Hand-over after the visit to the press builder

They build hydraulic presses and test benches and also refit steel mills. They need a variable axial piston pump for open circuits with mineral oil: full flow while the tool closes, then high pressure at almost no flow while it holds. We would build 1,200 a year.

**What it must do**
- Deliver at least 200 L/min at 1,800 rpm, turning clockwise seen on the shaft end.
- Work at 315 bar continuously. Their relief valves open at 350 bar, and the pump must bear that.
- Never overload the motor, whatever the pressure. Motors start at 75 kW, so the limit must be adjustable on site.
- Hold a set pressure, adjustable from 50 to 315 bar.
- Let a setter fix the largest and the smallest flow mechanically, each over at least 40% of the range, and read the present setting without instruments.
- Draw from a tank below without a boost pump, with 0.8 bar absolute at the inlet.
- Accept 3 bar of back-pressure in the leakage line.
- Run 8,000 hours at working pressure before overhaul.

**What it must fit**
- Bell housing to ISO 3019-2, 160 B4: pilot 160 mm, four bolts on 200 mm.
- Coupling for a 50 mm shaft end, 82 mm long, key 14 x 9.
- Inlet from below, ISO 6162-1 DN64. Outlet at the side, ISO 6162-2 DN32. Leakage line M33 x 2 on top.
- Room: 510 mm long including the shaft end, 380 mm wide, 340 mm high. Mass with oil at most 115 kg, for their hoist.

**Money and shop**
Works cost should stay below €2,600. We are a pump maker with our own machine shop and buy our raw castings. There is €40,000 for tooling over the whole pump, and two fitters assemble it at one bench.

# The design

**What the brief means in forces**

I size for 350 bar, where the relief valves open, and for 1,800 rpm. Leakage takes part of the flow, so I aim at 125 cm³ a turn: 225 L/min. At 350 bar that is 225 × 350 / 600 = 131 kW and 696 N·m. A 75 kW motor cannot drive this, so the pump has to limit its own power.

**Where the thrust goes**

1. **Swashplate, not bent axis.** On the same 114 mm piston circle, a bent axis at 25° needs 2,590 mm² of piston area. Half of it at 315 bar pushes with 41 kN, 37 kN of it along the shaft. For 8,000 hours the thrust bearing needs a rating of about 280 kN; the front roller bearing chosen here has 108 kN. A swashplate passes the thrust to the housing through plain bearings, and the shaft sees only side force.

2. **Nine pistons of 24 mm, 15° of swash.** The stroke is 30.7 mm, and 9 × 452 mm² × 30.7 mm = 125 cm³. Seven pistons would raise the geometric flow ripple from 1.5 to 2.5%. Each piston pushes 15.8 kN at 350 bar. Five together load the swashplate with 5 × 15.8 / cos 15° = 82 kN.

3. **A cradle in two half shells, not trunnions.** Trunnions stand outside the 155 mm plate. With 30 mm of bearing each, they lift the arm and stroking cylinder by 30 mm and, with 8.5 mm of housing wall, reach 116 mm below the axis, which makes about 342 mm against the 340 allowed. The bronze shells sit 49 mm above and below the axis, almost behind the 57 mm ball circle, so the cradle hardly bends. Slippers passing a drilling in the swash face feed delivery oil to the loaded shell.

**Filling the cylinders without a boost pump**

4. **Cylinders inclined by 5°.** They converge towards the ports, so the port circle has a radius of 46 mm instead of about 57. Rubbing speed there falls from 10.7 to 8.7 m/s.

5. **A domed valve plate.** The dome's centre lies where the cylinder axes meet, 537 mm behind its surface. The barrel can settle on it when the shaft bends. One open suction arc keeps the oil at about 3.4 m/s. The pressure side has six 10 mm holes, whose 9 mm bridges hold the walls together.

6. **No bushes in the barrel.** Hardened pistons run directly in a nitrided 42CrMo4 barrel with 0.03 mm of play. The cost aim decides this: it saves nine bushes and their fitting. The price is less tolerance of dirt and dry starts.

**Shaft and bearings**

7. **Two roller bearings.** The side force is 4.5 × 15.8 × tan 15° = 19 kN, 103 mm behind the front bearing on a 237.5 mm span. The rear bearing takes 8.3 kN and the front one 10.8 kN. NUP 212 at the front also locates the shaft; NU 2207 at the rear lets it expand.

8. **Case-hardened shaft.** Bending under the spline is 10.8 kN × 103 mm / 10,100 mm³ = 110 MPa; torsion and the spline's notch must still be added. The key presses on the coupling hub with 27.8 kN / (3.5 × 56 mm) = 142 MPa.

**Setting the flow**

9. **Stroking cylinder across the top.** Over its end caps it measures 372 mm. Laid lengthwise behind the 24 mm flange, with 98 mm of regulators after it, it would make the pump 586 mm long against 510. Crosswise, both flow stops can be reached from the sides. Each stop screw has a 20 mm collar with an NBR O-ring, which runs in a bore in the cover; its 90 Shore hardness isn't in the parts list yet. A plain screw sealed by its cap would let out oil at up to 350 bar when a setter opens the cap while the pump runs, and it could be turned right out. The collar can't pass the M16 thread. It costs 17 mm of width on each side.

10. **One piston with two ends.** The 36 mm end always sees delivery pressure, 35.6 kN at 350 bar, and pushes towards full flow. Oil on the 50 mm end, up to 68.7 kN, overcomes it. Only one side needs control. A spring of about 430 N holds full flow for starting.

11. **Power limit by a lever.** A 5 mm plunger rides in the stroking piston and presses on a rocker. Its force follows pressure, and its arm follows the stroke, from 20.9 mm at full flow to zero. The moment therefore follows pressure times displacement. At 135 bar it is 265 N × 20.9 mm; on the 32 mm finger that gives 173 N, which moves the power spool against its spring. The pump leaves the bench at this setting: 51 kW.

12. **Pressure limit by a 4 mm spool.** At 350 bar it pushes with 440 N, which an M8 adjuster handles. An 8 mm spool would need four times that.

13. **Pointer on the pivot axis.** A spindle in the cradle turns it over a dial marked every 5°.

**Making 1,200 a year with €40,000 of tooling**

- Housing, port block, cradle and control covers: sand-cast ductile iron. Patterns and core boxes cost far less than metal moulds for these cored shapes, but aren't quoted yet. Shapes need draft, fillets and machining stock. Both covers share one pattern and are bored 36 or 50 mm.
- Valve bodies, rear cover and seal carrier: machined from iron bar, with straight drillings closed by plugs. No pattern is needed.
- Shaft, pistons, spools, plunger, ball guide and stroking piston: turned, hardened and ground, with holes drilled before hardening.
- Slippers and plunger shoe: turned bronze, swaged over their balls, so the lip must be thin.
- Valve plate: turned, milled and lapped bronze. Shells and slide block: milled bronze.
- Barrel, retainer and rocker: machined, nitrided, then honed or lapped.
- Springs: coiled from wire. Spring seats, stop screws and indicator spindle: turned steel.
- Caps and bonnets: turned from hexagon bar.
- Dial and pointer: laser-cut stainless sheet.
- Bought: bearings, a shaft seal for 5 bar, circlips, key, pins, screws, nuts, plugs, orifices, sealing rings and O-rings.

**Assembly by two fitters**

1. Pin and screw the shells into the housing.
2. Turn each stop screw into its cover from inside. Fit the far cover, stroking piston, bias spring and near cover.
3. Bring the cradle in from the rear and lift its slide block into the piston's slot.
4. Insert the shaft with its front bearing, then the seal carrier and circlip.
5. Hang the pistons in the retainer, feed them into the barrel, and slide the group onto the spline.
6. Press the rear bearing's inner ring onto the shaft. Fit the outer ring, pin and valve plate to the port block and bolt it on. Close the rear cover.
7. Add the plunger, both regulators as finished units, the indicator and the plugs.
8. Fill the case, run in, set, lock and cap.

**Check against the brief**

- Flow, 200 L/min: 225 by geometry; delivered flow to be tested.
- 315 bar continuous, 350 at relief: sized for 350; to be proved by test.
- Motor protection: met by calculation with the near stop backed out; 51 kW leaves 24 of the motor's 75 for losses. Screwed in to half flow, that stop overrides the limit and allows about 65 kW at 350 bar, so losses must be worked out before such a setting is released. Pressure times displacement stays within about 2% along the stroke. The onset adjusts from 35 to 350 bar; accuracy to be tested.
- Pressure setting, 50 to 315 bar: met, 20 to 350.
- Flow limits, 40% each: met, about half the range each.
- Readable setting: met, in marks of 5° out of 15; a stop's setting shows only while the piston rests on it.
- Suction at 0.8 bar absolute: to be tested. The inlet runs at 1.2 m/s.
- Leakage line, 3 bar: to be confirmed; the case is sized for 4 bar and the seal is rated for 5, which its maker must confirm at 5.2 m/s.
- 8,000 hours: the rear bearing, rated at 69.5 kN, calculates to about 16,000 hours at 315 bar, without the shaft's tilt. This comes near 4 minutes at 350 bar, and catalogues allow this series 3: stiffen the shaft or get the maker's life sum. Sliding faces are to be tested.
- Interfaces and clockwise rotation: met; 50 x 82 mm shaft end, 160 B4 flange, DN64 below, DN32 at the side, M33 x 2 on top.
- Room: met, 460 x 372 x 309 mm over caps and plugs, against 510 x 380 x 340.
- Mass: met by the model, 104 kg with oil against 115.
- €2,600: not costed. The bushless barrel, shared cover pattern and bar-machined valve bodies serve it.
- €40,000 of tooling, two fitters: not shown; pattern quotes and assembly hours are needed.

Weak spots still open: the pressure adjuster has no stop at 350 bar, so the circuit needs its relief valve; a shoulder must limit it. The case must be filled before the first start.

The flow stops can be set while the pump runs, but only at low pressure: at 350 bar the piston leans on the far one with 35.6 kN. A stop's O-ring can also fail unseen. The cap then still holds the oil, so a setter who sees it weep as it loosens must tighten it again and stop the pump. Nor does anything stop the near screw at half flow. Some 2 mm further in, its O-ring leaves the bore and delivery oil gets out along the thread, so a setter must leave at least 19 mm of that screw standing out of the cover's boss, until it gets a positive stop there.

design.py (build123d, millimetres) builds the pieces and their assembly, and ends with product, the parts list, where each made piece names the folder of its shop programs. Its other words: bodies: what moves as one, the first standing still; joins: how the copies of a body hold; joints: a tree, each at 0 in the pose drawn; after: joints that move first; stops: copies that meet at the end of a range; loops: pins that close a linkage; couples: gears, screws, belts and cables; followers: pushed along until they touch; springs: their two ends; order: each copy with the way it comes from, and how far; show: about six seconds of the product at work; stands: false if it is held, hung or bolted down; mounted: what a wall, door or bench holds; yearly: how many are made in a year; spec: the ratings, loads, sizes and flows of such a product; fills: oil, gas, sand, potting or vacuum in a vessel, not drawn. Part 1 of 3:

FILE: design.py
"""Variable swashplate axial piston pump: 125 cm3, 350 bar, 1800 rpm, clockwise, with power and pressure regulators."""
from collections import namedtuple
from math import acos, asin, copysign, cos, degrees, pi, radians, sin, sqrt, tan

from build123d import *


# x runs back from the flange face; y and z count from the shaft's axis. "Near" is -y.
AXIS_HEIGHT = 113
DRAFT, STOCK = 1.2, 5.5  # castings: degrees, and machining stock at the parting
SLOPE = tan(radians(DRAFT))
X, Y, Z = Vector(1, 0, 0), Vector(0, 1, 0), Vector(0, 0, 1)
SIDES = (-1, 1)
EDGE, LEAD_IN = 0.5, 1.5  # chamfers: plain, and where a fit enters
RAMP_H, RAMP_L = 1, 3  # lead-in for an O-ring, ISO 3601-2
PLAY, SPOOL_PLAY, TIGHT = 0.03, 0.02, 0.02  # running and press fits, on the diameter
CORD, GROOVE_W, GROOVE_DEPTH = 3, 4, 2.35  # O-rings on spigots
RING_SEAT = (10, 1.5)  # O-ring 6 x 2 where a gallery crosses a joint

# Mounting flange ISO 3019-2 160 B4; shaft end 50 with key DIN 6885 A 14 x 9
FLANGE_W, FLANGE_T, FLANGE_R = 196, 24, 16
PILOT_D, PILOT_H, BOLT_CIRCLE, BOLT_HOLE, SPOT_FACE_D = 160, 9, 200, 20, 32
SHAFT_D, SHAFT_END, SHAFT_COLLAR = 50, -92, -10
KEY_L, KEY_W, KEY_H, KEY_DEPTH, KEY_X = 70, 14, 9, 5.5, -52  # on the far side

# Housing
HOUSING_L, BODY_W, BODY_BOTTOM, BODY_R, SHOULDER_Z, BLEND_R = 262, 206, -110, 28, 80, 5
SCOOP_Y, SCOOP_Z, SCOOP_R, SCOOP_BEND, SCOOP_ANGLE = 48, 48, 36, 64, 36
PAD_Y, PAD_H, PAD_NOSE_R = 107, 90, 24
RIDGE_W, RIDGE_TOP, RIDGE_FRONT = 82, 134, 56
FLUSH_X, FILL_X, SUMP_X, DRAIN_Y, VENT_Y = 37, 206, 60, -62, 10
ROOM_R, ROOM_FRONT, FLOOR_D, FLOOR_X, THROAT_D, LIP_X = 94, 73, 150, 52, 72, 244
SPIGOT_D, SPIGOT_X, CASE_SINK = 194, 252, 12
CASE_BOLTS = [(y * 85, z * 74) for y in SIDES for z in SIDES]

# Bearings and shaft seal: bore, outside, width, front face
Ring = namedtuple("Ring", "bore d w x")
FRONT_BEARING = Ring(60, 110, 22, 11)  # NUP 212
REAR_BEARING = Ring(35, 72, 23, 248)  # NU 2207
LIP_SEAL = Ring(55, 72, 7, -4)  # with a short lip for case pressure
SHAFT_CLIP = Ring(57, 68, 2, 9)  # DIN 471 60 x 2
CARRIER_CLIP = Ring(103, 124, 4, -5)  # DIN 472 120 x 4
CARRIER_D, CARRIER_BOSS_D, CARRIER_FRONT, CLIP_PLAY = 120, 95, -7, 0.15  # the closed circlip passes over the boss

# Rotary group
PIVOT_X, SWASH, INCLINE = 125, 15, 5
PISTONS, PISTON_D, PISTON_L, BALL_CIRCLE_R = 9, 24, 91, 57
BALL_R, NECK_R, HOLLOW_D, HOLLOW_L, OIL_HOLE = 9.98, 7, 14, 70, 3
SOLE, SOLE_D, SOLE_T, SOLE_EDGE, SOLE_POCKET_D, CUP_D, LIP_H = 14, 34, 5, 0.8, 16, 23, 3.5  # oil in the pocket carries 97% of the load
RETAINER_D, RETAINER_T, RETAINER_HOLE, RETAINER_CIRCLE_R = 149.5, 5, 27.5, 58.5  # covers each flange all round, wherever its cup lies
GUIDE_R, GUIDE_L = 39, 21
BARREL_D, BARREL_NOSE, BARREL_FRONT, BARREL_NECK_D, NECK_FILLET, SHAFT_ROOM_R, BORE_END = 147, 102, 154, 61.5, 0.7, 27, 108
MODULE, TEETH, FLANK_ANGLE, SPLINE_START, SPLINE_END = 1.25, 40, 25, 109, 156
DOME_APEX, PLATE_D = 239.5, 108
DOME_R = PIVOT_X + BALL_CIRCLE_R / tan(radians(INCLINE)) - DOME_APEX  # centred where the cylinders' axes meet
PORT_R, PORT_W, KIDNEY_L = 46, 10, 24
DELIVERY_START, SUCTION_START, ARC_END = 38, 31, 157  # from dead centre: a cylinder has reached its port's pressure when it opens
DELIVERY_HOLES, DELIVERY_D = 6, 10  # the bridges between them tie the pressure arc's walls together
PLATE_PIN_Y, NOTCH_W, NOTCH_DEPTH, NOTCH_START = 45, 2, 1, 17

# Cradle
JOURNAL_R, JOURNAL_ANGLE, JOURNAL_Z, RIB, WING_X, CRADLE_R, CRADLE_HOLE = 62, 57, 36, 4, -26, 77.5, 62
SHELL_L, SHELL_W, SHELL_SCREW_Y, SHELL_PIN_Y, SHELL_PIN_D, SHELL_PIN_L = 80, 26, 30, 15, 12, 16
OIL_POCKET_L, OIL_POCKET_W, OIL_POCKET_DEPTH = 26, 6, 0.6
ARM_L, ARM_BOTTOM, ARM_TOP, ARM_CROWN, ARM_ROOT, ARM_W, ARM_END_R, ARM_FILLET = 80, 78, 93, 100, -42, 64, 19, 4
DRIVE_PIN_D, PIN_FILLET, BLOCK_W, BLOCK_H = 24, 1.5, 30, 13
THROW = ARM_L * sin(radians(SWASH / 2))  # half the stroking piston's travel

# Stroking cylinder
SERVO_X, SERVO_Z, SERVO_Y = 204, 130, 106
CONTROL_FRONT, CONTROL_BOTTOM, CONTROL_TOP = 150, 77, 185
COVER_W, COVER_T, COVER_R, COVER_BULGE, COVER_PITCH = 100, 26, 13, 59, 74
COVER_SCREWS = [(a * COVER_PITCH / 2, b * COVER_PITCH / 2) for a in SIDES for b in SIDES]
SLEEVE_D, SLEEVE_L, SMALL_D, LARGE_D = 72, 70, 36, 50
COLLAR_D, COLLAR_L, ROD_END, SERVO_END, PLUNGER_D, PLUNGER_L = 70, 46, 64, 79, 5, 54
SHOE_D, SHOE_LIP, SHOE_FLOOR, PLUNGER_NECK_R, SPRING_RECESS = 7, 1.3, 2, 1.75, 10
STOP_D, STOP_L, CAP_AF, CAP_L, WASHER_T, LOCKNUT_T = 16, 87, 24, 28, 1.5, 8
STOP_FACE, STOP_BOSS_D, STOP_BORE_END, STOP_COLLAR_D, STOP_COLLAR_L, STOP_NECK_L = 41, 36, 28, 20, 8, 43
GALLERY_X, GALLERY_Y, GALLERY_D, FEED_Z, CONTROL_Z = 250, 60, 5, 92, 140

# Regulators
VALVE_Y, VALVE_BOTTOM, VALVE_TOP, VALVE_REAR = 74, 118, 176, 330
FOOT_BOTTOM, FOOT_TOP, FOOT_REAR = 109, 188, 281
CUTOFF_FOOT, CUTOFF_REAR, CUTOFF_BOTTOM, CUTOFF_TOP = 337, 360, 133, 172
POWER_X, CUTOFF_X, SPOOL_Z = 303, 345, 150
POWER_SPOOL_D, CUTOFF_SPOOL_D, SPOOL_SEAT, SPOOL_LIFT, HEAD_D, HEAD_T = 8, 4, -58, 2, 19, 2.5
P_Y, A_Y, LINK_Y, POWER_PORT, CUTOFF_PORT, RISER_D = -35, -42.5, -50, 4, 3, 6
LEAK_X, LEAK_Y, LEAK_Z, BLEED_Y, ORIFICE_D, ORIFICE_L = 353, -8, 147, 6, 5, 5
POWER_OPENING, POWER_OVERLAP, CUTOFF_OPENING, CUTOFF_OVERLAP = 1, 0.2, 0.5, 0.1
ROCKER_X, WINDOW_Z, WINDOW_D, POCKET_W, POCKET_H, POCKET_DEPTH, POCKET_R = 271, 142, 45, 40, 34, 18, 5
WINDOW_GROOVE = Ring(52, 58, 1.5, HOUSING_L)  # O-ring 54 x 2
HUB_R, TIP_R, FINGER_H, PAD_L, ROCKER_PIN_D = 5.5, 4, 8, 26, 6
BONNET_THREAD, BONNET_STUB, BONNET_BORE, SEAT_T, SPRING_PILOT_D = 22, 13, 16, 4, 8.5
POWER_BONNET_L, CUTOFF_BONNET_L, BONNET_AF, ADJUSTER_D = 58, 39, 27, 8

# Port block: pressure port ISO 6162-2 DN32, suction port ISO 6162-1 DN64
BLOCK_FLANGE_X, BLOCK_REAR, BLOCK_FLANGE_W, BLOCK_FLANGE_H, PORT_X = 290, 352, 208, 212, 310
PRESSURE_Y, PRESSURE_D, PRESSURE_BOLTS, PRESSURE_PAD = -112.5, 32, (31.8, 66.7), (78, 58, 98)
SUCTION_Z, SUCTION_D, SUCTION_BOLTS, SUCTION_PAD = -112, 63, (50.8, 88.9), (84, 72, 114)  # the clamp clears the housing's belly
THROUGH_D, REAR_COVER_D, REAR_COVER_T, REAR_COVER_CIRCLE = 40, 90, 8, 68

# Swash angle indicator
DIAL_L, DIAL_W, DIAL_T, DIAL_Z, POINTER_L, POINTER_T = 46, 64, 2, 132, 16, 1.5
DIAL_SCREWS = [(a * 16, b * 25) for a in SIDES for b in SIDES]
SPINDLE_D, SPINDLE_COLLAR, STUB_D, TANG_W, TANG_L = 12, (16, 3), 8, 5, 6

# Coil springs with closed and ground ends
Coil = namedtuple("Coil", "wire outer coils free fitted")
BARREL_SPRING = Coil(7, 76.5, 1.5, 50, BARREL_FRONT - PIVOT_X)  # 1020 N hold the slippers down at full speed
BIAS_SPRING = Coil(4.2, 34, 6.5, 86, SPRING_RECESS + SERVO_Y - ROD_END + THROW)  # 430 N at full displacement
POWER_SPRING = Coil(2.8, 15, 9, 55, 51.5)  # set to destroke from 135 bar: 51 kW
CUTOFF_SPRING = Coil(2.8, 15, 8, 42, 32.4)  # set to cut off at 350 bar, with its adjuster flush with the locknut
PLUNGER_SPRING = Coil(0.5, 4.5, 10, 20, 14.5)

# A hole from a face. A tapped one has its pitch and its length of thread; seat is a counterbore or spot face, sink a countersink.
Drilling = namedtuple("Drilling", "at along d depth pitch thread seat reamed flat sink", defaults=(0, 0, None, False, False, 0))
DRILL_POINT = tan(radians(20)) / 2
COARSE = {4: 0.7, 5: 0.8, 6: 1, 8: 1.25, 12: 1.75, 14: 2, 16: 2}


def tapped(at, along, d, thread, pitch=None, seat=None, sink=0):
    pitch = pitch or COARSE[d]
    return Drilling(at, along, d, thread + 3 * pitch, pitch, thread, seat, sink=sink)


def plugged(at, along, d, depth):
    """A gallery whose mouth takes a DIN 906 M8 x 1 plug."""
    return [tapped(at, along, 8, 9, 1), Drilling(at, along, d, depth)]


def drill(holes):
    """Cuts the holes into the piece that is being built."""
    cutters = []
    for h in holes:
        plane, core = Plane(h.at, z_dir=h.along), h.d - h.pitch
        cutters += [Solid.make_cylinder(d / 2, depth, plane) for d, depth in ((core, h.depth), (h.d, h.thread), h.seat or (0, 0)) if depth]
        if not h.flat and core < 25:
            cutters.append(Solid.make_cone(core / 2, 0, core * DRILL_POINT, plane.offset(h.depth)))
        if h.sink:
            cutters.append(Solid.make_cone(h.sink / 2, 0, h.sink / 2, plane))
    add(cutters, mode=Mode.SUBTRACT)


def face_off(way, at):
    """Machines away all that lies beyond a plane."""
    split(bisect_by=Plane(way * at, z_dir=way), keep=Keep.BOTTOM)


def outline(points, plane=Plane.XZ):
    """A face through the points; a third number is the radius of the arc that ends there, positive if clockwise."""
    with BuildSketch(plane) as sketch:
        with BuildLine():
            for a, b in zip(points, points[1:] + points[:1]):
                RadiusArc(a[:2], b[:2], copysign(max(abs(b[2]), (Vector(b[:2]) - Vector(a[:2])).length / 2), b[2])) if len(b) > 2 else Line(a[:2], b)
        make_face()
    return sketch.sketch


def rounded(corners, plane=Plane.XY):
    """A polygon of (u, v, corner radius)."""
    with BuildSketch(plane) as sketch:
        add(outline([c[:2] for c in corners], Plane.XY))
        for u, v, r in corners:
            if r:
                fillet(sketch.vertices().sort_by_distance((u, v, 0))[0], r)
    return sketch.sketch


def both_sides(half):
    return half + [(-u, *rest) for u, *rest in reversed(half) if u]


def band(bore, d, start, end):
    """Half section of a ring or a groove."""
    return [(bore / 2, start), (d / 2, start), (d / 2, end), (bore / 2, end)]


def to_axis(profile, plane=Plane.XZ):
    """Half section from a turned profile to its axis."""
    return outline([(0, profile[0][1])] * (profile[0][0] > 0) + profile + [(0, profile[-1][1])] * (profile[-1][0] > 0), plane)


def stepped(start, *steps):
    """Profile of a bore from its steps (diameter, end), with a lead-in at both mouths."""
    starts = [start] + [end for _, end in steps]
    (r0, z0), *middle, (r1, z1) = [(d / 2, z) for begin, (d, end) in zip(starts, steps) for z in (begin, end)]
    return [(r0 + RAMP_H, z0), (r0, z0 + RAMP_L), *middle, (r1, z1 - RAMP_L), (r1 + RAMP_H, z1)]


def leg(hypotenuse, side):
    return sqrt(hypotenuse**2 - side**2)


def polar(r, angle):
    return r * cos(radians(angle)), r * sin(radians(angle))


# ---------------------------------------------------------------- Housing
CARRIER_X = CARRIER_CLIP.x + CARRIER_CLIP.w
BEARING_BACK, ABUTMENT_D = FRONT_BEARING.x + FRONT_BEARING.w, FRONT_BEARING.d - 10
HOUSING_BORE = stepped(-PILOT_H, (CARRIER_D, FRONT_BEARING.x), (FRONT_BEARING.d, BEARING_BACK), (ABUTMENT_D, FLUSH_X + 1),
                       (THROAT_D, FLOOR_X), (FLOOR_D, LIP_X - 2), (SPIGOT_D, HOUSING_L))
FLANGE_FACE = band(PILOT_D, 1.5 * FLANGE_W, -2 * PILOT_H, 0) + [(PILOT_D / 2, 1 - PILOT_H), (PILOT_D / 2 - 2, -1 - PILOT_H)]
SERVO_BORE = stepped(-SERVO_Y, (SLEEVE_D, SERVO_Y))
WINDOW = Drilling((HOUSING_L, 0, WINDOW_Z), -X, WINDOW_D, HOUSING_L - SERVO_X - 20)
FLANGE_BOLTS = [polar(BOLT_CIRCLE / 2, a) for a in range(45, 360, 90)]
SPOT_FACES = [Drilling((FLANGE_T - 1.5, y, z), X, SPOT_FACE_D, 6, flat=True) for y, z in FLANGE_BOLTS]
DIAL_PAD_L = 50
DIAL_PAD_X = PIVOT_X + DIAL_L / 2 + EDGE - DIAL_PAD_L / 2
CLIP_GROOVE = band(CARRIER_D - 2, CARRIER_CLIP.d, CARRIER_CLIP.x - CLIP_PLAY, CARRIER_X)[:3]
CLIP_GROOVE += [(CARRIER_D / 2 + RAMP_H, CARRIER_X), (CARRIER_D / 2 - RAMP_H, CARRIER_X + 2 * RAMP_L)]  # leads the O-ring back into the bore
VALVE_SCREWS = [(y * 46, z) for y in SIDES for z in (128, 165)]
SMALL_PORT = dict(d=14, thread=16, pitch=1.5, seat=(23, 2))  # DIN 3852 M14 x 1.5
LARGE_PORT = dict(d=33, thread=26, pitch=2, seat=(47, 3))  # DIN 3852 M33 x 2
FLUSH_PORT = tapped((FLUSH_X, -PAD_Y, 0), Y, **SMALL_PORT)
FILL_PORT = tapped((FILL_X, -PAD_Y, 0), Y, **LARGE_PORT)
DRAIN_PORT = tapped((SERVO_X, DRAIN_Y, CONTROL_TOP), -Z, 33, 19, 2)
SUMP_PORT = Drilling((SUMP_X, 0, BODY_BOTTOM), Z, 33, 42, 2, 22, (47, 2))
VENT_PORT = tapped((SERVO_X, VENT_Y, CONTROL_TOP), -Z, 22, 18, 1.5)
GAUGE_PORTS = [tapped((GALLERY_X, s * GALLERY_Y, CONTROL_TOP), -Z, 14, 15, 1.5) for s in SIDES]
SHELL_Z = JOURNAL_Z + SHELL_W / 2
SHELL_SCREWS = [tapped((FLOOR_X, y * SHELL_SCREW_Y, z * SHELL_Z), -X, 6, 11) for y in SIDES for z in SIDES]
SHELL_PINS = [Drilling((FLOOR_X, y * SHELL_PIN_Y, z * SHELL_Z), -X, SHELL_PIN_D, SHELL_PIN_L / 2 + EDGE, reamed=True, flat=True)
              for y in SIDES for z in SIDES]  # take the cradle's side force
HOUSING_HOLES = [
    *SHELL_SCREWS, *SHELL_PINS, FLUSH_PORT, FILL_PORT, DRAIN_PORT, SUMP_PORT, VENT_PORT, *GAUGE_PORTS,
    *[Drilling((0, y, z), X, BOLT_HOLE, FLANGE_T + 3, sink=BOLT_HOLE + 1.5) for y, z in FLANGE_BOLTS],
    *[tapped((HOUSING_L, y, z), -X, 16, 28) for y, z in CASE_BOLTS],
    *[Drilling((HOUSING_L, y, z), -X, 8, 16, COARSE[8], 14) for y, z in VALVE_SCREWS],
    *[tapped((SERVO_X + a, s * SERVO_Y, SERVO_Z + b), Y * -s, 12, 24) for s in SIDES for a, b in COVER_SCREWS],
    *[tapped((PIVOT_X + a, b, DIAL_Z), -Z, 4, 8) for a, b in DIAL_SCREWS],
    Drilling((PIVOT_X, 0, DIAL_Z), -Z, STUB_D, 5, seat=(SPINDLE_COLLAR[0] + 1, SPINDLE_COLLAR[1] + 0.1)),
    Drilling((PIVOT_X, 0, DIAL_Z - SPINDLE_COLLAR[1] - 0.1), -Z, SPINDLE_D, 17, reamed=True, sink=SPINDLE_D + 1.5),
    Drilling(FLUSH_PORT.at, Y, GALLERY_D, PAD_Y - THROAT_D / 2 - 10),
    Drilling((FLUSH_X - 2, THROAT_D / 2 + 6, 0), Vector(*polar(1, 20)), 8, 22),  # returns the bearing's oil to the case
    # Delivery pressure: from the port block up to the near cover and the regulators
    Drilling((HOUSING_L, -GALLERY_Y, FEED_Z), -X, GALLERY_D, HOUSING_L - GALLERY_X + 2, seat=RING_SEAT),
    Drilling(GAUGE_PORTS[0].at, -Z, 8, CONTROL_TOP - FEED_Z + 1),
    *plugged((GALLERY_X, -SERVO_Y, SPOOL_Z), Y, 7, SERVO_Y + P_Y + 4),
    Drilling((HOUSING_L, P_Y, SPOOL_Z), -X, GALLERY_D, HOUSING_L - GALLERY_X, seat=RING_SEAT),
    # Control pressure: from the regulators down to the far cover
    Drilling((HOUSING_L, GALLERY_Y, CONTROL_Z), -X, POWER_PORT, HOUSING_L - GALLERY_X, seat=RING_SEAT),
    Drilling(GAUGE_PORTS[1].at, -Z, GALLERY_D, CONTROL_TOP - SERVO_Z + 3),
    *[Drilling((GALLERY_X, s * SERVO_Y, SERVO_Z), Y * -s, POWER_PORT, SERVO_Y - GALLERY_Y, seat=RING_SEAT) for s in SIDES],
]


def crowned(w, h, r):
    """A rounded rectangle whose top and bottom have draft from the parting at u = 0."""
    crown = h / 2 + SLOPE * w / 4
    return both_sides([(0, -crown, 0), (w / 2, crown - h, r), (w / 2, h - crown, r), (0, crown, 0)])


def creases(part, edges):
    """Those of the edges at which two faces meet at an angle."""
    normals = lambda edge: [f.normal_at(edge @ 0.5) for f in part.faces() if edge in f.edges()]
    return [e for e in edges if Vector.dot(*normals(e)) < 0.99]


def drafted(side):
    """A side view drawn out both ways from the parting at y = 0."""
    with BuildPart() as prism:
        extrude(rounded(side, Plane.XZ), SERVO_Y + 14, both=True, taper=DRAFT)
    return prism.part


def slab(front, rear, bottom, top):
    return drafted([(front, bottom, 0), (rear, bottom, 0), (rear, top, 0), (front, top, 0)])


def housing_casting():
    half, front, rear = BODY_W / 2, FLANGE_T - 4, HOUSING_L + 2 * STOCK
    with BuildPart() as scoops:  # room for the flange bolts and their spanner
        run_x, run_y = polar(160, SCOOP_ANGLE)
        plan = [(-SCOOP_R, SCOOP_Y, 0), (SCOOP_BEND, SCOOP_Y, SCOOP_R + 10), (SCOOP_BEND + run_x, SCOOP_Y + run_y, 0),
                (SCOOP_BEND + run_x - run_y, SCOOP_Y + run_y + run_x, 0), (-SCOOP_R, SCOOP_Y + run_y + run_x, 0)]
        extrude(rounded(plan, Plane.XY.offset(SCOOP_Z)), RIDGE_TOP, dir=Z)
        fillet(scoops.faces().sort_by(Axis.Z)[0].edges().sort_by(Axis.Y)[:3], SCOOP_R)
        mirror(about=Plane.XY)
        mirror(about=Plane.XZ)
    with BuildPart() as casting:
        # Body, with a ridge over the cradle arm
        section = both_sides([(0, BODY_BOTTOM, 0), (half, BODY_BOTTOM + SLOPE * half, BODY_R), (half, SHOULDER_Z, BODY_R),
                              (RIDGE_W / 2, RIDGE_TOP - SLOPE * RIDGE_W / 2, 2 * BLEND_R), (0, RIDGE_TOP, 0)])
        extrude(rounded(section, Plane.YZ), rear, dir=X)
        add(drafted([(front, 4 - FLANGE_W / 2, 0), (front + 16, BODY_BOTTOM - 4, 0), (rear + 9, BODY_BOTTOM - 4, 0), (rear + 9, RIDGE_TOP + 4, 0),
                     (RIDGE_FRONT + 4, RIDGE_TOP + 4, 0), (front, FLANGE_W / 2 - 4, 0)]), mode=Mode.INTERSECT)
        add(scoops.part, mode=Mode.SUBTRACT)
        fillet(creases(casting.part, casting.edges().filter_by_position(Axis.X, FLANGE_T, rear - 1)), BLEND_R)
        # Control housing
        top = CONTROL_TOP + 2 * STOCK
        add(drafted([(CONTROL_FRONT, CONTROL_BOTTOM, COVER_R + 3), (rear + 9, CONTROL_BOTTOM, 0), (rear + 9, top, 0), (CONTROL_FRONT, top, 0)]))
        fillet([e for e in casting.edges(Select.NEW) if e.center().X < rear - 1], BLEND_R)
        for s in SIDES:
            face_off(Y * s, SERVO_Y + STOCK - 2)
        # Side pads
        with BuildPart() as pads:
            with BuildSketch(Plane.XZ):
                with Locations((front, 0)):
                    Rectangle(rear, PAD_H + 4, align=(Align.MIN, Align.CENTER))
            extrude(amount=PAD_Y, both=True, taper=DRAFT)
            with BuildSketch(Plane.XZ):
                with Locations((FLUSH_X, 0)):
                    Circle(PAD_NOSE_R + 2)
            extrude(amount=PAD_Y, both=True, taper=DRAFT)
            fillet([e for e in pads.edges() if abs(e.center().Y) > PAD_Y - 1], 2)
        # Flange and pilot
        with BuildPart():
            extrude(rounded(crowned(FLANGE_W, FLANGE_W, FLANGE_R), Plane.YZ), 2 * FLANGE_T, both=True)
            add(slab(-STOCK, FLANGE_T + 2, -FLANGE_W, FLANGE_W), mode=Mode.INTERSECT)
        with BuildSketch(Plane.YZ):
            Circle(PILOT_D / 2 + STOCK - 2)
        extrude(amount=-2 * PILOT_H)
        add(slab(-PILOT_H - STOCK, HOUSING_L + STOCK, -FLANGE_W, CONTROL_TOP + STOCK), mode=Mode.INTERSECT)
    return casting.part


def housing_room():
    """The cored room round the rotary group, the cradle arm and the stroking piston"""
    with BuildPart() as room:
        with BuildSketch(Plane.XZ):
            with Locations((SERVO_X, SERVO_Z + 20)):
                RectangleRounded(50, 42, 7)
        extrude(amount=SERVO_Y - 28, both=True)
        fillet([e for e in room.edges() if abs(e.center().Y) > 1], 3)
        extrude(rounded(both_sides([(44, 50, 0), (44, 100, 10), (28, 115, 10)]), Plane.YZ.offset(ROOM_FRONT)), LIP_X - ROOM_FRONT, dir=X)
        fillet([e for f in room.faces().sort_by(Axis.X)[::len(room.faces()) - 1] for e in f.edges()], 3)
        revolve(rounded([(FLOOR_X + 3, 0, 0), (HOUSING_L, 0, 0), (HOUSING_L, ROOM_R, 0), (ROOM_FRONT + 33, ROOM_R, 20),
                         (ROOM_FRONT + 2, FLOOR_D / 2 - 3, 0), (FLOOR_X + 3, FLOOR_D / 2 - 3, 3)]), Axis.X)
        with BuildSketch(Plane(Vector(FILL_PORT.at) + Y * (FILL_PORT.thread - 5), z_dir=-Y)):  # a boss for the port's 18 mm of thread
            Circle(FILL_PORT.seat[0] / 2)
        extrude(amount=10, taper=-40, mode=Mode.SUBTRACT)
    return room.part


def make_housing():
    with BuildPart() as housing:
        add(housing_casting())
        add(housing_room(), mode=Mode.SUBTRACT)
        for way, at in ((X, HOUSING_L), (-X, PILOT_H), (Z, CONTROL_TOP)):
            face_off(way, at)
        for cut in (FLANGE_FACE, CLIP_GROOVE):
            revolve(outline(cut, Plane.YX), Axis.X, mode=Mode.SUBTRACT)
        revolve(to_axis(HOUSING_BORE, Plane.YX), Axis.X, mode=Mode.SUBTRACT)
        with Locations(*[(SERVO_X, s * (SERVO_Y + STOCK), SERVO_Z) for s in SIDES]):
            Box(1.3 * COVER_W, 2 * STOCK, 1.3 * COVER_W, mode=Mode.SUBTRACT)
        with Locations((DIAL_PAD_X, 0, DIAL_Z + BLEND_R)):
            Box(DIAL_PAD_L, 2 * RIDGE_W, 2 * BLEND_R, mode=Mode.SUBTRACT)
        revolve(to_axis(SERVO_BORE, Plane((SERVO_X, 0, SERVO_Z))), Axis((SERVO_X, 0, SERVO_Z), Y), mode=Mode.SUBTRACT)
        drill([WINDOW, *SPOT_FACES])
        drill(HOUSING_HOLES)
    return housing.part


def ring_groove(d, start):
    return band(d - 2 * GROOVE_DEPTH, d + 1, start, start + GROOVE_W)


CARRIER_R = (CARRIER_D - 0.05) / 2
CARRIER_OUTSIDE = [(CARRIER_BOSS_D / 2 - EDGE, CARRIER_FRONT), (CARRIER_BOSS_D / 2, CARRIER_FRONT + EDGE), (CARRIER_BOSS_D / 2, CARRIER_X),
                   (CARRIER_R, CARRIER_X), (CARRIER_R, FRONT_BEARING.x - LEAD_IN), (CARRIER_R - EDGE, FRONT_BEARING.x)]
CARRIER_INSIDE = [(LIP_SEAL.bore / 2 + 4, CARRIER_FRONT), (LIP_SEAL.bore / 2 + 2, CARRIER_FRONT + 2), (LIP_SEAL.bore / 2 + 2, LIP_SEAL.x),
                  (LIP_SEAL.d / 2, LIP_SEAL.x), (LIP_SEAL.d / 2, SHAFT_CLIP.x - 3), (ABUTMENT_D / 2, SHAFT_CLIP.x - 1), (ABUTMENT_D / 2, FRONT_BEARING.x)]
CARRIER_GROOVE = ring_groove(CARRIER_D, CARRIER_X + 4)


def make_seal_carrier():
    with BuildPart() as carrier:
        revolve(outline(CARRIER_OUTSIDE + CARRIER_INSIDE[::-1]))
        revolve(outline(CARRIER_GROOVE), mode=Mode.SUBTRACT)
    return carrier.part


# ---------------------------------------------------------------- Port block
PRESSURE_ARC = [polar(PORT_R, DELIVERY_START + (ARC_END - DELIVERY_START) * n / (DELIVERY_HOLES - 1)) for n in range(DELIVERY_HOLES)]
FEED_X, FEED_MOUTH, FEED_SINK, ARC_FLOOR, DELIVERY_FLOOR = 282, 21, 10, 286, 300
FEED_CORNER, FEED_END = Vector(FEED_X, -GALLERY_Y, FEED_Z), Vector(FEED_X, *PRESSURE_ARC[-2])
FEED_WAY = (FEED_END - FEED_CORNER).normalized()
FEED_PORT = tapped(FEED_CORNER - FEED_WAY * FEED_MOUTH, FEED_WAY, 8, FEED_SINK + 9, 1, (10, FEED_SINK))
FEED_HOLES = [FEED_PORT, Drilling(FEED_PORT.at, FEED_WAY, 7, round((FEED_END - FEED_PORT.at).length) - 2)]  # taps a delivery hole for the regulators
TEST_PORT = tapped((PORT_X, -83, -PRESSURE_PAD[2] / 2 - 2), Z, 14, 18, 1.5, (23, 3))
BEARING_FLOOR = REAR_BEARING.x + REAR_BEARING.w
SPIGOT_R = (SPIGOT_D - 0.12) / 2  # e8
BLOCK_BORE = stepped(SPIGOT_X, (REAR_BEARING.d - TIGHT, BEARING_FLOOR), (REAR_BEARING.d - 8, BEARING_FLOOR + 4), (THROUGH_D, BLOCK_REAR))
SPIGOT = [(SPIGOT_D / 2 - EDGE, SPIGOT_X), (SPIGOT_R, SPIGOT_X + LEAD_IN), (SPIGOT_R, HOUSING_L), (141, HOUSING_L)]
PRESSURE_PORT = Drilling((PORT_X, PRESSURE_Y, 0), Y, PRESSURE_D, -PRESSURE_Y - PORT_R + 6)
SUCTION_PORT = Drilling((PORT_X, 0, SUCTION_Z), Z, SUCTION_D, 65)
BLOCK_HOLES = [
    *[Drilling((SPIGOT_X, y, z), X, DELIVERY_D, DELIVERY_FLOOR - SPIGOT_X) for y, z in PRESSURE_ARC],
    *[Drilling((BLOCK_FLANGE_X + 2, y, z), -X, 17.5, BLOCK_FLANGE_X - HOUSING_L + 2, seat=(26, CASE_SINK + 2)) for y, z in CASE_BOLTS],
    *[tapped((PORT_X + a * PRESSURE_BOLTS[0] / 2, PRESSURE_Y, b * PRESSURE_BOLTS[1] / 2), Y, 14, 22, sink=15.5) for a in SIDES for b in SIDES],
    *[tapped((PORT_X + a * SUCTION_BOLTS[0] / 2, b * SUCTION_BOLTS[1] / 2, SUCTION_Z), Z, 12, 20) for a in SIDES for b in SIDES],
    *[tapped((BLOCK_REAR, *polar(REAR_COVER_CIRCLE / 2, a)), -X, 8, 14) for a in range(45, 360, 90)],
    Drilling((SPIGOT_X, PLATE_PIN_Y, 0), X, 6, 8, reamed=True, flat=True),
    Drilling((HOUSING_L, -GALLERY_Y, FEED_Z), X, POWER_PORT, FEED_X - HOUSING_L),
    TEST_PORT, Drilling(TEST_PORT.at, Z, GALLERY_D, PRESSURE_PAD[2] / 2),
]
SPIGOT_GROOVE = ring_groove(SPIGOT_D, SPIGOT_X + 3)


def suction_arc(plane):
    inner, outer, a, b = PORT_R - PORT_W / 2, PORT_R + PORT_W / 2, 180 + SUCTION_START, 180 + ARC_END
    return outline([(*polar(outer, a), -PORT_W / 2), (*polar(outer, b), -outer), (*polar(inner, b), -PORT_W / 2), (*polar(inner, a), inner)], plane)


def flange_pad(middle, end, length):
    return both_sides([(end / 2, -length / 2, 8), (middle / 2, 0, 40), (end / 2, length / 2, 8)])


def block_casting():
    with BuildPart() as casting:
        extrude(rounded(crowned(BLOCK_FLANGE_W, BLOCK_FLANGE_H, 24), Plane.YZ), BLOCK_REAR, dir=X)
        add(slab(HOUSING_L - STOCK, BLOCK_FLANGE_X + 2, -BODY_W, BODY_W), mode=Mode.INTERSECT)
        fillet(creases(casting.part, casting.edges().filter_by_position(Axis.X, BLOCK_FLANGE_X - 2, BLOCK_REAR)), 3)
        with BuildPart():  # eight-sided back with a sloping top
            section = both_sides([(0, -79, 0), (43, -78, 6), (74, -43, 6), (74, 43, 6), (26, 98, 0), (0, 99, 0)])
            extrude(rounded(section, Plane.YZ.offset((HOUSING_L + BLOCK_FLANGE_X) / 2)), BLOCK_REAR - HOUSING_L, dir=X)
            add(drafted([(HOUSING_L, -99, 0), (BLOCK_REAR + 12, -99, 0), (BLOCK_REAR + 12, 75, 0), (HOUSING_L, 101, 0)]), mode=Mode.INTERSECT)
        fillet(casting.edges(Select.NEW), 3)
        extrude(rounded(flange_pad(*PRESSURE_PAD), Plane((PORT_X, PRESSURE_Y - 3, 0), X, Y)), 60, dir=Y, taper=-DRAFT)
        extrude(rounded(flange_pad(*SUCTION_PAD), Plane((PORT_X, 0, SUCTION_Z - 2 * STOCK))), SUCTION_PORT.depth, dir=Z)
        with BuildSketch(Plane.YZ.offset(HOUSING_L)):
            Circle(SPIGOT_D / 2 + STOCK - 2)
        extrude(amount=SPIGOT_X - HOUSING_L - 2 * STOCK)
        add(slab(SPIGOT_X - STOCK, BLOCK_REAR + STOCK, SUCTION_Z - STOCK, BODY_W), mode=Mode.INTERSECT)
    return casting.part


def block_chambers():
    """The cored pressure and suction chambers behind the port arcs"""
    with BuildPart() as chambers:
        for start, sweep, floor, outer, r in ((28, 147, DELIVERY_FLOOR, 58, 10), (222, 113, ARC_FLOOR, 63, 5)):
            section = [(floor - 8, 34, r), (PORT_X + 14, 34, r), (PORT_X + 14, outer, r), (floor - 8, outer, r)]
            revolve(rounded(section, Plane.XY.rotated((start, 0, 0))), Axis.X, sweep)
    return chambers.part


def make_port_block():
    with BuildPart() as block:
        add(block_casting())
        add(block_chambers(), mode=Mode.SUBTRACT)
        for way, at in ((-X, -SPIGOT_X), (X, BLOCK_REAR), (-Y, -PRESSURE_Y), (-Z, -SUCTION_Z)):
            face_off(way, at)
        extrude(suction_arc(Plane.YZ.offset(SPIGOT_X)), ARC_FLOOR - SPIGOT_X, dir=X, mode=Mode.SUBTRACT)
        for cut in (SPIGOT + [(SPIGOT[-1][0], SPIGOT_X)], SPIGOT_GROOVE):
            revolve(outline(cut, Plane.YX), Axis.X, mode=Mode.SUBTRACT)
        revolve(to_axis(BLOCK_BORE, Plane.YX), Axis.X, mode=Mode.SUBTRACT)
        drill([PRESSURE_PORT, SUCTION_PORT, *FEED_HOLES])
        drill(BLOCK_HOLES)
    return block.part


REAR_COVER = [(THROUGH_D / 2 - EDGE, -10), (THROUGH_D / 2 - PLAY, LEAD_IN - 10), (THROUGH_D / 2 - PLAY, 0),
              (REAR_COVER_D / 2, 0), (REAR_COVER_D / 2, REAR_COVER_T - 1), (REAR_COVER_D / 2 - 1, REAR_COVER_T)]
REAR_COVER_GROOVE = ring_groove(THROUGH_D, -7)
REAR_COVER_HOLES = [Drilling((*polar(REAR_COVER_CIRCLE / 2, a), REAR_COVER_T), -Z, 9, REAR_COVER_T + 1) for a in range(45, 360, 90)]


def make_rear_cover():
    with BuildPart() as cover:
        revolve(to_axis(REAR_COVER))
        revolve(outline(REAR_COVER_GROOVE), mode=Mode.SUBTRACT)
        drill(REAR_COVER_HOLES)
    return cover.part


# ---------------------------------------------------------------- Rotary group
PITCH_R = MODULE * TEETH / 2
WAIST_R, TRUNK_R, SHOULDER_R = 23.4, 28, 34.5  # 19 kN across the spline tilt it by under 4 minutes in the bearings
SEAT_R, TAIL_R = (FRONT_BEARING.bore + TIGHT) / 2, (REAR_BEARING.bore + TIGHT) / 2  # m6
TAIL_END = REAR_BEARING.x + REAR_BEARING.w + 1
SHAFT_FRONT = [(SHAFT_D / 2 - LEAD_IN, SHAFT_END), (SHAFT_D / 2, SHAFT_END + LEAD_IN), (SHAFT_D / 2, SHAFT_COLLAR),
               (LIP_SEAL.bore / 2, LIP_SEAL.x - 1), (LIP_SEAL.bore / 2, SHAFT_CLIP.x - 4.5),  # a cone leads the lip on, DIN 3760
               (SEAT_R - EDGE, SHAFT_CLIP.x - 4.5), (SEAT_R, SHAFT_CLIP.x - 3), (SEAT_R, BEARING_BACK), (SHOULDER_R, BEARING_BACK)]
SHAFT_REAR = [(SHOULDER_R, BEARING_BACK + 6), (TRUNK_R, FLOOR_X), (TRUNK_R, SPLINE_START - 28), (WAIST_R, SPLINE_START - 16), (WAIST_R, SPLINE_START - 8),
              (PITCH_R + MODULE, SPLINE_START), (PITCH_R + MODULE, SPLINE_END), (WAIST_R, SPLINE_END + 4), (WAIST_R, REAR_BEARING.x - 5),
              (TAIL_R + 3.5, REAR_BEARING.x), (TAIL_R, REAR_BEARING.x), (TAIL_R, TAIL_END - LEAD_IN), (TAIL_R - EDGE, TAIL_END)]
SHAFT_GROOVE = band(SHAFT_CLIP.bore, FRONT_BEARING.bore + 1, SHAFT_CLIP.x - CLIP_PLAY, FRONT_BEARING.x)
SHAFT_CENTRE = tapped((0, 0, SHAFT_END), Z, 16, 36, seat=(21, 3))  # DIN 332 D M16 with a flat recess for its cone
TAIL_CENTRE = Drilling((0, 0, TAIL_END), -Z, 4, 6)


def spline(root, tip, backlash=0):
    """Root, pitch and tip point of every involute flank, in order round the axis."""
    involute = lambda r: tan(a := acos(PITCH_R * cos(radians(FLANK_ANGLE)) / r)) - a
    half = lambda r: degrees((pi * MODULE / 2 + backlash) / 2 / PITCH_R + involute(PITCH_R) - involute(r))
    return [[polar(r, 360 * tooth / TEETH + side * half(r)) for r in (root, PITCH_R, tip)[::-side]] for tooth in range(TEETH) for side in SIDES]


def spline_face(flanks):
    with BuildSketch() as sketch:
        with BuildLine():
            for flank, following in zip(flanks, flanks[1:] + flanks[:1]):
                ThreePointArc(*flank)
                Line(flank[-1], following[0])
        make_face()
    return sketch.sketch


def make_shaft():
    with BuildPart() as shaft:
        revolve(to_axis(SHAFT_FRONT + SHAFT_REAR))
        revolve(outline(SHAFT_GROOVE), mode=Mode.SUBTRACT)
        with BuildSketch(Plane.XY.offset(SPLINE_START - 8)):
            Circle(TRUNK_R)
            add(spline_face(spline(PITCH_R - 1.25 * MODULE, PITCH_R + MODULE + 0.05)), mode=Mode.SUBTRACT)
        extrude(amount=SPLINE_END - SPLINE_START + 12, mode=Mode.SUBTRACT)
        with BuildSketch(Plane.YZ.offset(SHAFT_D / 2)):
            with Locations((0, KEY_X)):
                SlotOverall(KEY_L, KEY_W - TIGHT, rotation=90)  # P9
        extrude(amount=-KEY_DEPTH, mode=Mode.SUBTRACT)
        drill([SHAFT_CENTRE, TAIL_CENTRE])
    return shaft.part


def dome(r):
    """A point of the sphere on which the barrel runs."""
    return r, DOME_APEX + DOME_R - leg(DOME_R, r)


ANGLES = [360 * n / PISTONS for n in range(PISTONS)]
HUB_BORE_R, HUB_NECK_R = PITCH_R - 0.9, BARREL_NECK_D / 2 - 0.05
HUB_SPLINE = spline(HUB_BORE_R - 0.1, PITCH_R + MODULE + 0.15, backlash=0.14)
BARREL_BACK, KIDNEY_FLOOR = dome(PLATE_D / 2 + 1)[1], PIVOT_X + BORE_END - 3
BARREL_OUTSIDE = [(BARREL_NECK_D / 2 - EDGE, BARREL_NOSE), (HUB_NECK_R, BARREL_NOSE + LEAD_IN),
                  (HUB_NECK_R, BARREL_FRONT - NECK_FILLET), (HUB_NECK_R + NECK_FILLET, BARREL_FRONT, NECK_FILLET),
                  (BARREL_D / 2 - 1, BARREL_FRONT), (BARREL_D / 2, BARREL_FRONT + 1), (BARREL_D / 2, BARREL_BACK - 30), (BARREL_D / 2 - 8, BARREL_BACK)]
BARREL_FACE = [dome(PLATE_D / 2 + 1), (*dome(SHAFT_ROOM_R), DOME_R)]
BARREL_INSIDE = [(SHAFT_ROOM_R, BARREL_FRONT + 4), (HUB_BORE_R, BARREL_FRONT), (HUB_BORE_R, BARREL_NOSE)]


def cylinder_bore(angle):
    along = Vector(*polar(-sin(radians(INCLINE)), angle), cos(radians(INCLINE)))
    start = BARREL_FRONT - PIVOT_X - 2
    return Drilling(Vector(*polar(BALL_CIRCLE_R, angle), PIVOT_X) + along * start, along, PISTON_D, BORE_END - start, flat=True)


def make_barrel():
    with BuildPart() as barrel:
        revolve(outline(BARREL_OUTSIDE + BARREL_FACE + BARREL_INSIDE))
        drill([cylinder_bore(a) for a in ANGLES])
        with BuildSketch(Plane.XY.offset(BARREL_BACK)):
            with PolarLocations(PORT_R, PISTONS):
                SlotOverall(KIDNEY_L, PORT_W, rotation=90)
        extrude(amount=KIDNEY_FLOOR - BARREL_BACK, mode=Mode.SUBTRACT)
        extrude(spline_face(HUB_SPLINE), BARREL_BACK, dir=Z, mode=Mode.SUBTRACT)
    return barrel.part


PISTON_R = (PISTON_D - PLAY) / 2
PISTON_BALL = [(4, -leg(BALL_R, 4)), (BALL_R, 0, -BALL_R), (NECK_R, leg(BALL_R, NECK_R), -BALL_R)]
PISTON_SKIRT = [(NECK_R, 9), (PISTON_R - EDGE, 14), (PISTON_R, 15), (PISTON_R, PISTON_L - 1), (PISTON_R - EDGE, PISTON_L)]
PISTON_HOLES = [Drilling((0, 0, PISTON_L), -Z, HOLLOW_D, HOLLOW_L), Drilling((0, 0, PISTON_BALL[0][1]), Z, OIL_HOLE, PISTON_L - HOLLOW_L + 10)]


def make_piston():
    with BuildPart() as piston:
        revolve(to_axis(PISTON_BALL + PISTON_SKIRT))
        drill(PISTON_HOLES)
    return piston.part


SOCKET_R = BALL_R + 0.02
SLIPPER_FOOT = [(SOLE_D / 2 - SOLE_EDGE, -SOLE), (SOLE_D / 2, SOLE_EDGE - SOLE), (SOLE_D / 2, SOLE_T - SOLE), (CUP_D / 2, SOLE_T - SOLE), (CUP_D / 2, 0)]
SOLE_POCKET = Drilling((0, 0, -SOLE), Z, 1.5, SOLE - BALL_R + 1, seat=(SOLE_POCKET_D, 0.6))


def make_slipper():
    mouth = leg(SOCKET_R, LIP_H)
    with BuildPart() as slipper:
        revolve(outline([(0, -SOLE), *SLIPPER_FOOT, (mouth + 1.5, LIP_H), (mouth, LIP_H), (0, -SOCKET_R, SOCKET_R)]))
        drill([SOLE_POCKET])
    return slipper.part


RETAINER_FRONT, RETAINER_BACK, RETAINER_NOSE = SOLE_T - SOLE, SOLE_T - SOLE + RETAINER_T, EDGE - SOLE
RETAINER_MIDDLE = RETAINER_FRONT + RETAINER_T / 2
RETAINER_OUTSIDE = [(GUIDE_R + EDGE, RETAINER_NOSE), (GUIDE_R + EDGE, RETAINER_FRONT), (RETAINER_D / 2, RETAINER_FRONT), (RETAINER_D / 2, RETAINER_BACK)]
RETAINER_SEAT = [(GUIDE_R + 2, RETAINER_BACK), (leg(GUIDE_R, RETAINER_FRONT), RETAINER_FRONT), (leg(GUIDE_R, RETAINER_NOSE), RETAINER_NOSE, GUIDE_R)]


def make_retainer():
    with BuildPart() as retainer:
        revolve(outline(RETAINER_OUTSIDE + RETAINER_SEAT))
        with BuildSketch():
            with PolarLocations(RETAINER_CIRCLE_R, PISTONS):
                Circle(RETAINER_HOLE / 2)
        extrude(amount=RETAINER_FRONT, mode=Mode.SUBTRACT)
    return retainer.part


GUIDE_BALL_R = GUIDE_R - 0.02
GUIDE_OUTSIDE = [(leg(GUIDE_BALL_R, GUIDE_L), -GUIDE_L), (GUIDE_BALL_R, 0, -GUIDE_BALL_R)]


def make_ball_guide():
    with BuildPart() as guide:
        revolve(to_axis(GUIDE_OUTSIDE))
        Hole(BARREL_NECK_D / 2)
    return guide.part


LAND_R = 2 * PORT_R - PLATE_D / 2
PLATE_FACE = [dome(LAND_R), (*dome(PLATE_D / 2), -DOME_R), (PLATE_D / 2, SPIGOT_X)]
PLATE_BORE = [(REAR_BEARING.d / 2 + 0.05, SPIGOT_X), (REAR_BEARING.d / 2 + 0.05, dome(LAND_R)[1] + 3)]
PLATE_PIN_HOLE = Drilling((PLATE_PIN_Y, 0, SPIGOT_X), -Z, 6.2, 5)
PLATE_HOLES = [Drilling((x, y, DOME_APEX + 1), Z, DELIVERY_D, SPIGOT_X - DOME_APEX - EDGE) for x, y in PRESSURE_ARC]
NOTCH_FLOOR = dome(PORT_R)[1] + NOTCH_DEPTH
NOTCHES = [(polar(PORT_R, dead + NOTCH_START), polar(PORT_R, dead + start)) for dead, start in ((0, DELIVERY_START), (180, SUCTION_START))]


def make_valve_plate():
    with BuildPart() as plate:
        revolve(outline(PLATE_FACE + PLATE_BORE))
        extrude(suction_arc(Plane.XY), SPIGOT_X, dir=Z, mode=Mode.SUBTRACT)
        with BuildSketch(Plane.XY.offset(NOTCH_FLOOR)):  # notches soften the change of pressure
            for tip, root in NOTCHES:
                SlotCenterPoint((Vector(tip) + Vector(root)) / 2, tip, NOTCH_W)
        extrude(amount=-3, mode=Mode.SUBTRACT)
        drill([PLATE_PIN_HOLE, *PLATE_HOLES])
    return plate.part


# ---------------------------------------------------------------- Cradle: origin on the pivot, x square to the swash face
DRIVE_PIN = polar(ARM_L, -SWASH / 2)
PIN_R, PIN_TOP = (DRIVE_PIN_D - 0.05) / 2, ARM_TOP + BLOCK_H - 1
CRADLE_BORES = [Drilling(way * SOLE / 2, way, CRADLE_HOLE, JOURNAL_R) for way in (-X, -Vector(*polar(1, -SWASH)))]
GUIDE_RECESS = Drilling((0, 0, 0), -X, 2 * GUIDE_R - 2, GUIDE_L + 9)


def journal(r, wing, closed_at):
    """Plan of the cradle's back: the journal's arc blends into two wings."""
    (c, s), reach = polar(1, JOURNAL_ANGLE), CRADLE_R + 12
    return [(x, y, radius) for y, x, radius in both_sides([(0, -r / c, r), ((r + wing * c) / s, wing, 10), (reach, wing, 0), (reach, closed_at, 0)])]


JOURNAL_CUT = journal(JOURNAL_R, WING_X, -2 * JOURNAL_R)
RIB_Z, CRADLE_PARTING, CRADLE_STOCK, BEYOND = JOURNAL_Z - 0.05, WING_X - RIB, 2.5, 1.5 * ARM_L
SWASH_CUT = [(-SOLE, -BEYOND, 0), (BEYOND, -BEYOND, 0), (BEYOND, ARM_BOTTOM, 0), (-SOLE, ARM_BOTTOM, ARM_FILLET)]
# The arm is deepest at its root, and drops to pass under the stroking piston
CROWN_CUT = [(-JOURNAL_R, ARM_CROWN, 0), (20, ARM_CROWN, 0), (45, ARM_TOP, 20), (60, ARM_TOP, 0), (60, BEYOND, 0), (-JOURNAL_R, BEYOND, 0)]
PIN_CUT = [(PIN_R, ARM_TOP, PIN_FILLET), (2 * ARM_END_R - 5, ARM_TOP, 0), (2 * ARM_END_R - 5, BEYOND, 0), (PIN_R, BEYOND, 0)]
# Each slipper that passes feeds delivery pressure to the pocket of the loaded bearing
OIL_MOUTH = Vector(-SOLE, 0, BALL_CIRCLE_R)
OIL_WAY = (Vector(*polar(-JOURNAL_R, -SWASH / 2), SHELL_Z) - OIL_MOUTH).normalized()
JOURNAL_FEED = Drilling(OIL_MOUTH - OIL_WAY, OIL_WAY, 4, JOURNAL_R - SOLE + 4)


def cradle_casting():
    """Parted at the back of the wings, with stock on the swash face and the arm."""
    parting, face, tip, under = CRADLE_PARTING, CRADLE_STOCK - SOLE, ARM_L + ARM_END_R + 1, ARM_BOTTOM - CRADLE_STOCK
    with BuildPart() as casting:
        revolve(outline([(-JOURNAL_R - RIB - 1, 0), (-JOURNAL_R - RIB - 1, CRADLE_R - 14), (parting, CRADLE_R), (0, CRADLE_R - 1), (0, 0)], Plane.XY), Axis.X)
        extrude(rounded(journal(JOURNAL_R + RIB, parting, face)), CRADLE_R + 1, both=True, mode=Mode.INTERSECT)
        with BuildPart():
            side = [(ARM_ROOT, 55, 0), (face, 55, 0), (face, under - 2, 0), (tip, under + EDGE, 0),
                    (tip, PIN_TOP + STOCK / 2, 0), (parting, PIN_TOP + STOCK, 0), (ARM_ROOT, ARM_TOP - 10, 0)]
            extrude(rounded(side, Plane.XZ), ARM_W, both=True)
            x, y, r = *DRIVE_PIN, ARM_END_R
            top = [(ARM_ROOT, 2 - ARM_W / 2), (parting, -ARM_W / 2 - 2), (x, y - r), (x, y + r, -r), (parting, ARM_W / 2 + 2), (ARM_ROOT, ARM_W / 2 - 2)]
            extrude(outline(top, Plane.XY), 2 * ARM_TOP, dir=Z, mode=Mode.INTERSECT)
        fillet([e for e in casting.edges(Select.NEW) if e.center().X < -SOLE], 3)
    return casting.part


def make_cradle():
    with BuildPart() as cradle:
        add(cradle_casting())
        face_off(Z, PIN_TOP)
        for cut in (SWASH_CUT, CROWN_CUT):
            extrude(rounded(cut, Plane.XZ), BEYOND, both=True, mode=Mode.SUBTRACT)
        revolve(rounded(PIN_CUT, Plane((*DRIVE_PIN, 0), X, -Y)), Axis((*DRIVE_PIN, 0), Z), mode=Mode.SUBTRACT)
        for s in SIDES:
            extrude(rounded(JOURNAL_CUT, Plane.XY.offset(s * RIB_Z)), CRADLE_R, dir=Z * s, mode=Mode.SUBTRACT)
        for hole in (GUIDE_RECESS, *CRADLE_BORES, JOURNAL_FEED):
            drill([hole])
        with BuildSketch(Plane.XY.offset(ARM_CROWN)):  # takes the indicator's tang
            SlotCenterToCenter(SPINDLE_D, TANG_W)
        extrude(amount=-TANG_L, mode=Mode.SUBTRACT)
    return cradle.part


SHELL_BACK, SHELL_TIP = FLOOR_X - PIVOT_X, -leg(JOURNAL_R, SHELL_L / 2 - 1)
SHELL = [(SHELL_BACK, SHELL_L / 2), (SHELL_BACK, -SHELL_L / 2), (SHELL_TIP, -SHELL_L / 2), (SHELL_TIP, 1 - SHELL_L / 2),
         (SHELL_TIP, SHELL_L / 2 - 1, JOURNAL_R), (SHELL_TIP, SHELL_L / 2)]
SHELL_GRIP = 7
SHELL_HOLES = [Drilling((SHELL_TIP, s * SHELL_SCREW_Y, 0), -X, 6.6, SHELL_TIP - SHELL_BACK + 1, seat=(11, SHELL_TIP - SHELL_BACK - SHELL_GRIP)) for s in SIDES]
SHELL_HOLES += [Drilling((SHELL_BACK, s * SHELL_PIN_Y, 0), X, SHELL_PIN_D, SHELL_PIN_L / 2, reamed=True, flat=True) for s in SIDES]


def make_cradle_bearing():
    with BuildPart() as shell:
        extrude(outline(SHELL, Plane.XY), SHELL_W / 2, both=True)
        with BuildSketch(Plane.YZ.offset(-JOURNAL_R - OIL_POCKET_DEPTH)):
            SlotOverall(OIL_POCKET_L, OIL_POCKET_W)
        extrude(amount=RIB, mode=Mode.SUBTRACT)
        drill(SHELL_HOLES)
    return shell.part


BLOCK_EYE = Drilling((0, 0, 0), Z, DRIVE_PIN_D, BLOCK_H + 1, reamed=True, sink=DRIVE_PIN_D + 2 * PIN_FILLET)


def make_slide_block():
    with BuildPart() as block:
        with BuildSketch():
            RectangleRounded(BLOCK_W - 0.05, BLOCK_W - 0.05, 3)
        extrude(amount=BLOCK_H - 0.1)
        drill([BLOCK_EYE])
    return block.part


# ---------------------------------------------------------------- Stroking cylinder
SMALL_R, LARGE_R = (SMALL_D - PLAY) / 2, (LARGE_D - PLAY) / 2
SERVO_SMALL = [(10 - EDGE, -SERVO_END), (10, EDGE - SERVO_END), (10, -ROD_END), (SMALL_R - EDGE, -ROD_END), (SMALL_R, LEAD_IN - ROD_END),
               (SMALL_R, -COLLAR_L / 2 - 1), (SMALL_R + 1, -COLLAR_L / 2, 1), (COLLAR_D / 2 - 1, -COLLAR_L / 2), (COLLAR_D / 2, 1 - COLLAR_L / 2)]
SERVO_LARGE = [(COLLAR_D / 2, COLLAR_L / 2 - 1), (COLLAR_D / 2 - 1, COLLAR_L / 2), (LARGE_R + 1, COLLAR_L / 2), (LARGE_R, COLLAR_L / 2 + 1, 1),
               (LARGE_R, SERVO_END - LEAD_IN), (LARGE_R - EDGE, SERVO_END)]
SLOT_FLOOR = SERVO_Z - ARM_TOP - BLOCK_H
PLUNGER_X = ROCKER_X - HUB_R - SHOE_FLOOR - PLUNGER_L

PLUNGER_BORE = Drilling((COLLAR_D / 2, 0, 0), -X, PLUNGER_D, SERVO_X + COLLAR_D / 2 - PLUNGER_X + PLUNGER_SPRING.fitted, reamed=True, flat=True)
# Brings delivery pressure to the plunger
SENSING_PORTS = [Drilling((0, 0, -SERVO_END), Z, 3, SERVO_END), Drilling((10, 0, 6 - SERVO_END), -X, 3, 10)]


def make_stroking_piston():
    with BuildPart() as piston:
        revolve(to_axis(SERVO_SMALL + SERVO_LARGE))
        with Locations((0, SLOT_FLOOR, 0)):
            Box(COLLAR_D, BLOCK_H, BLOCK_W, align=(Align.CENTER, Align.MIN, Align.CENTER), mode=Mode.SUBTRACT)
        drill([PLUNGER_BORE, *SENSING_PORTS])
    return piston.part
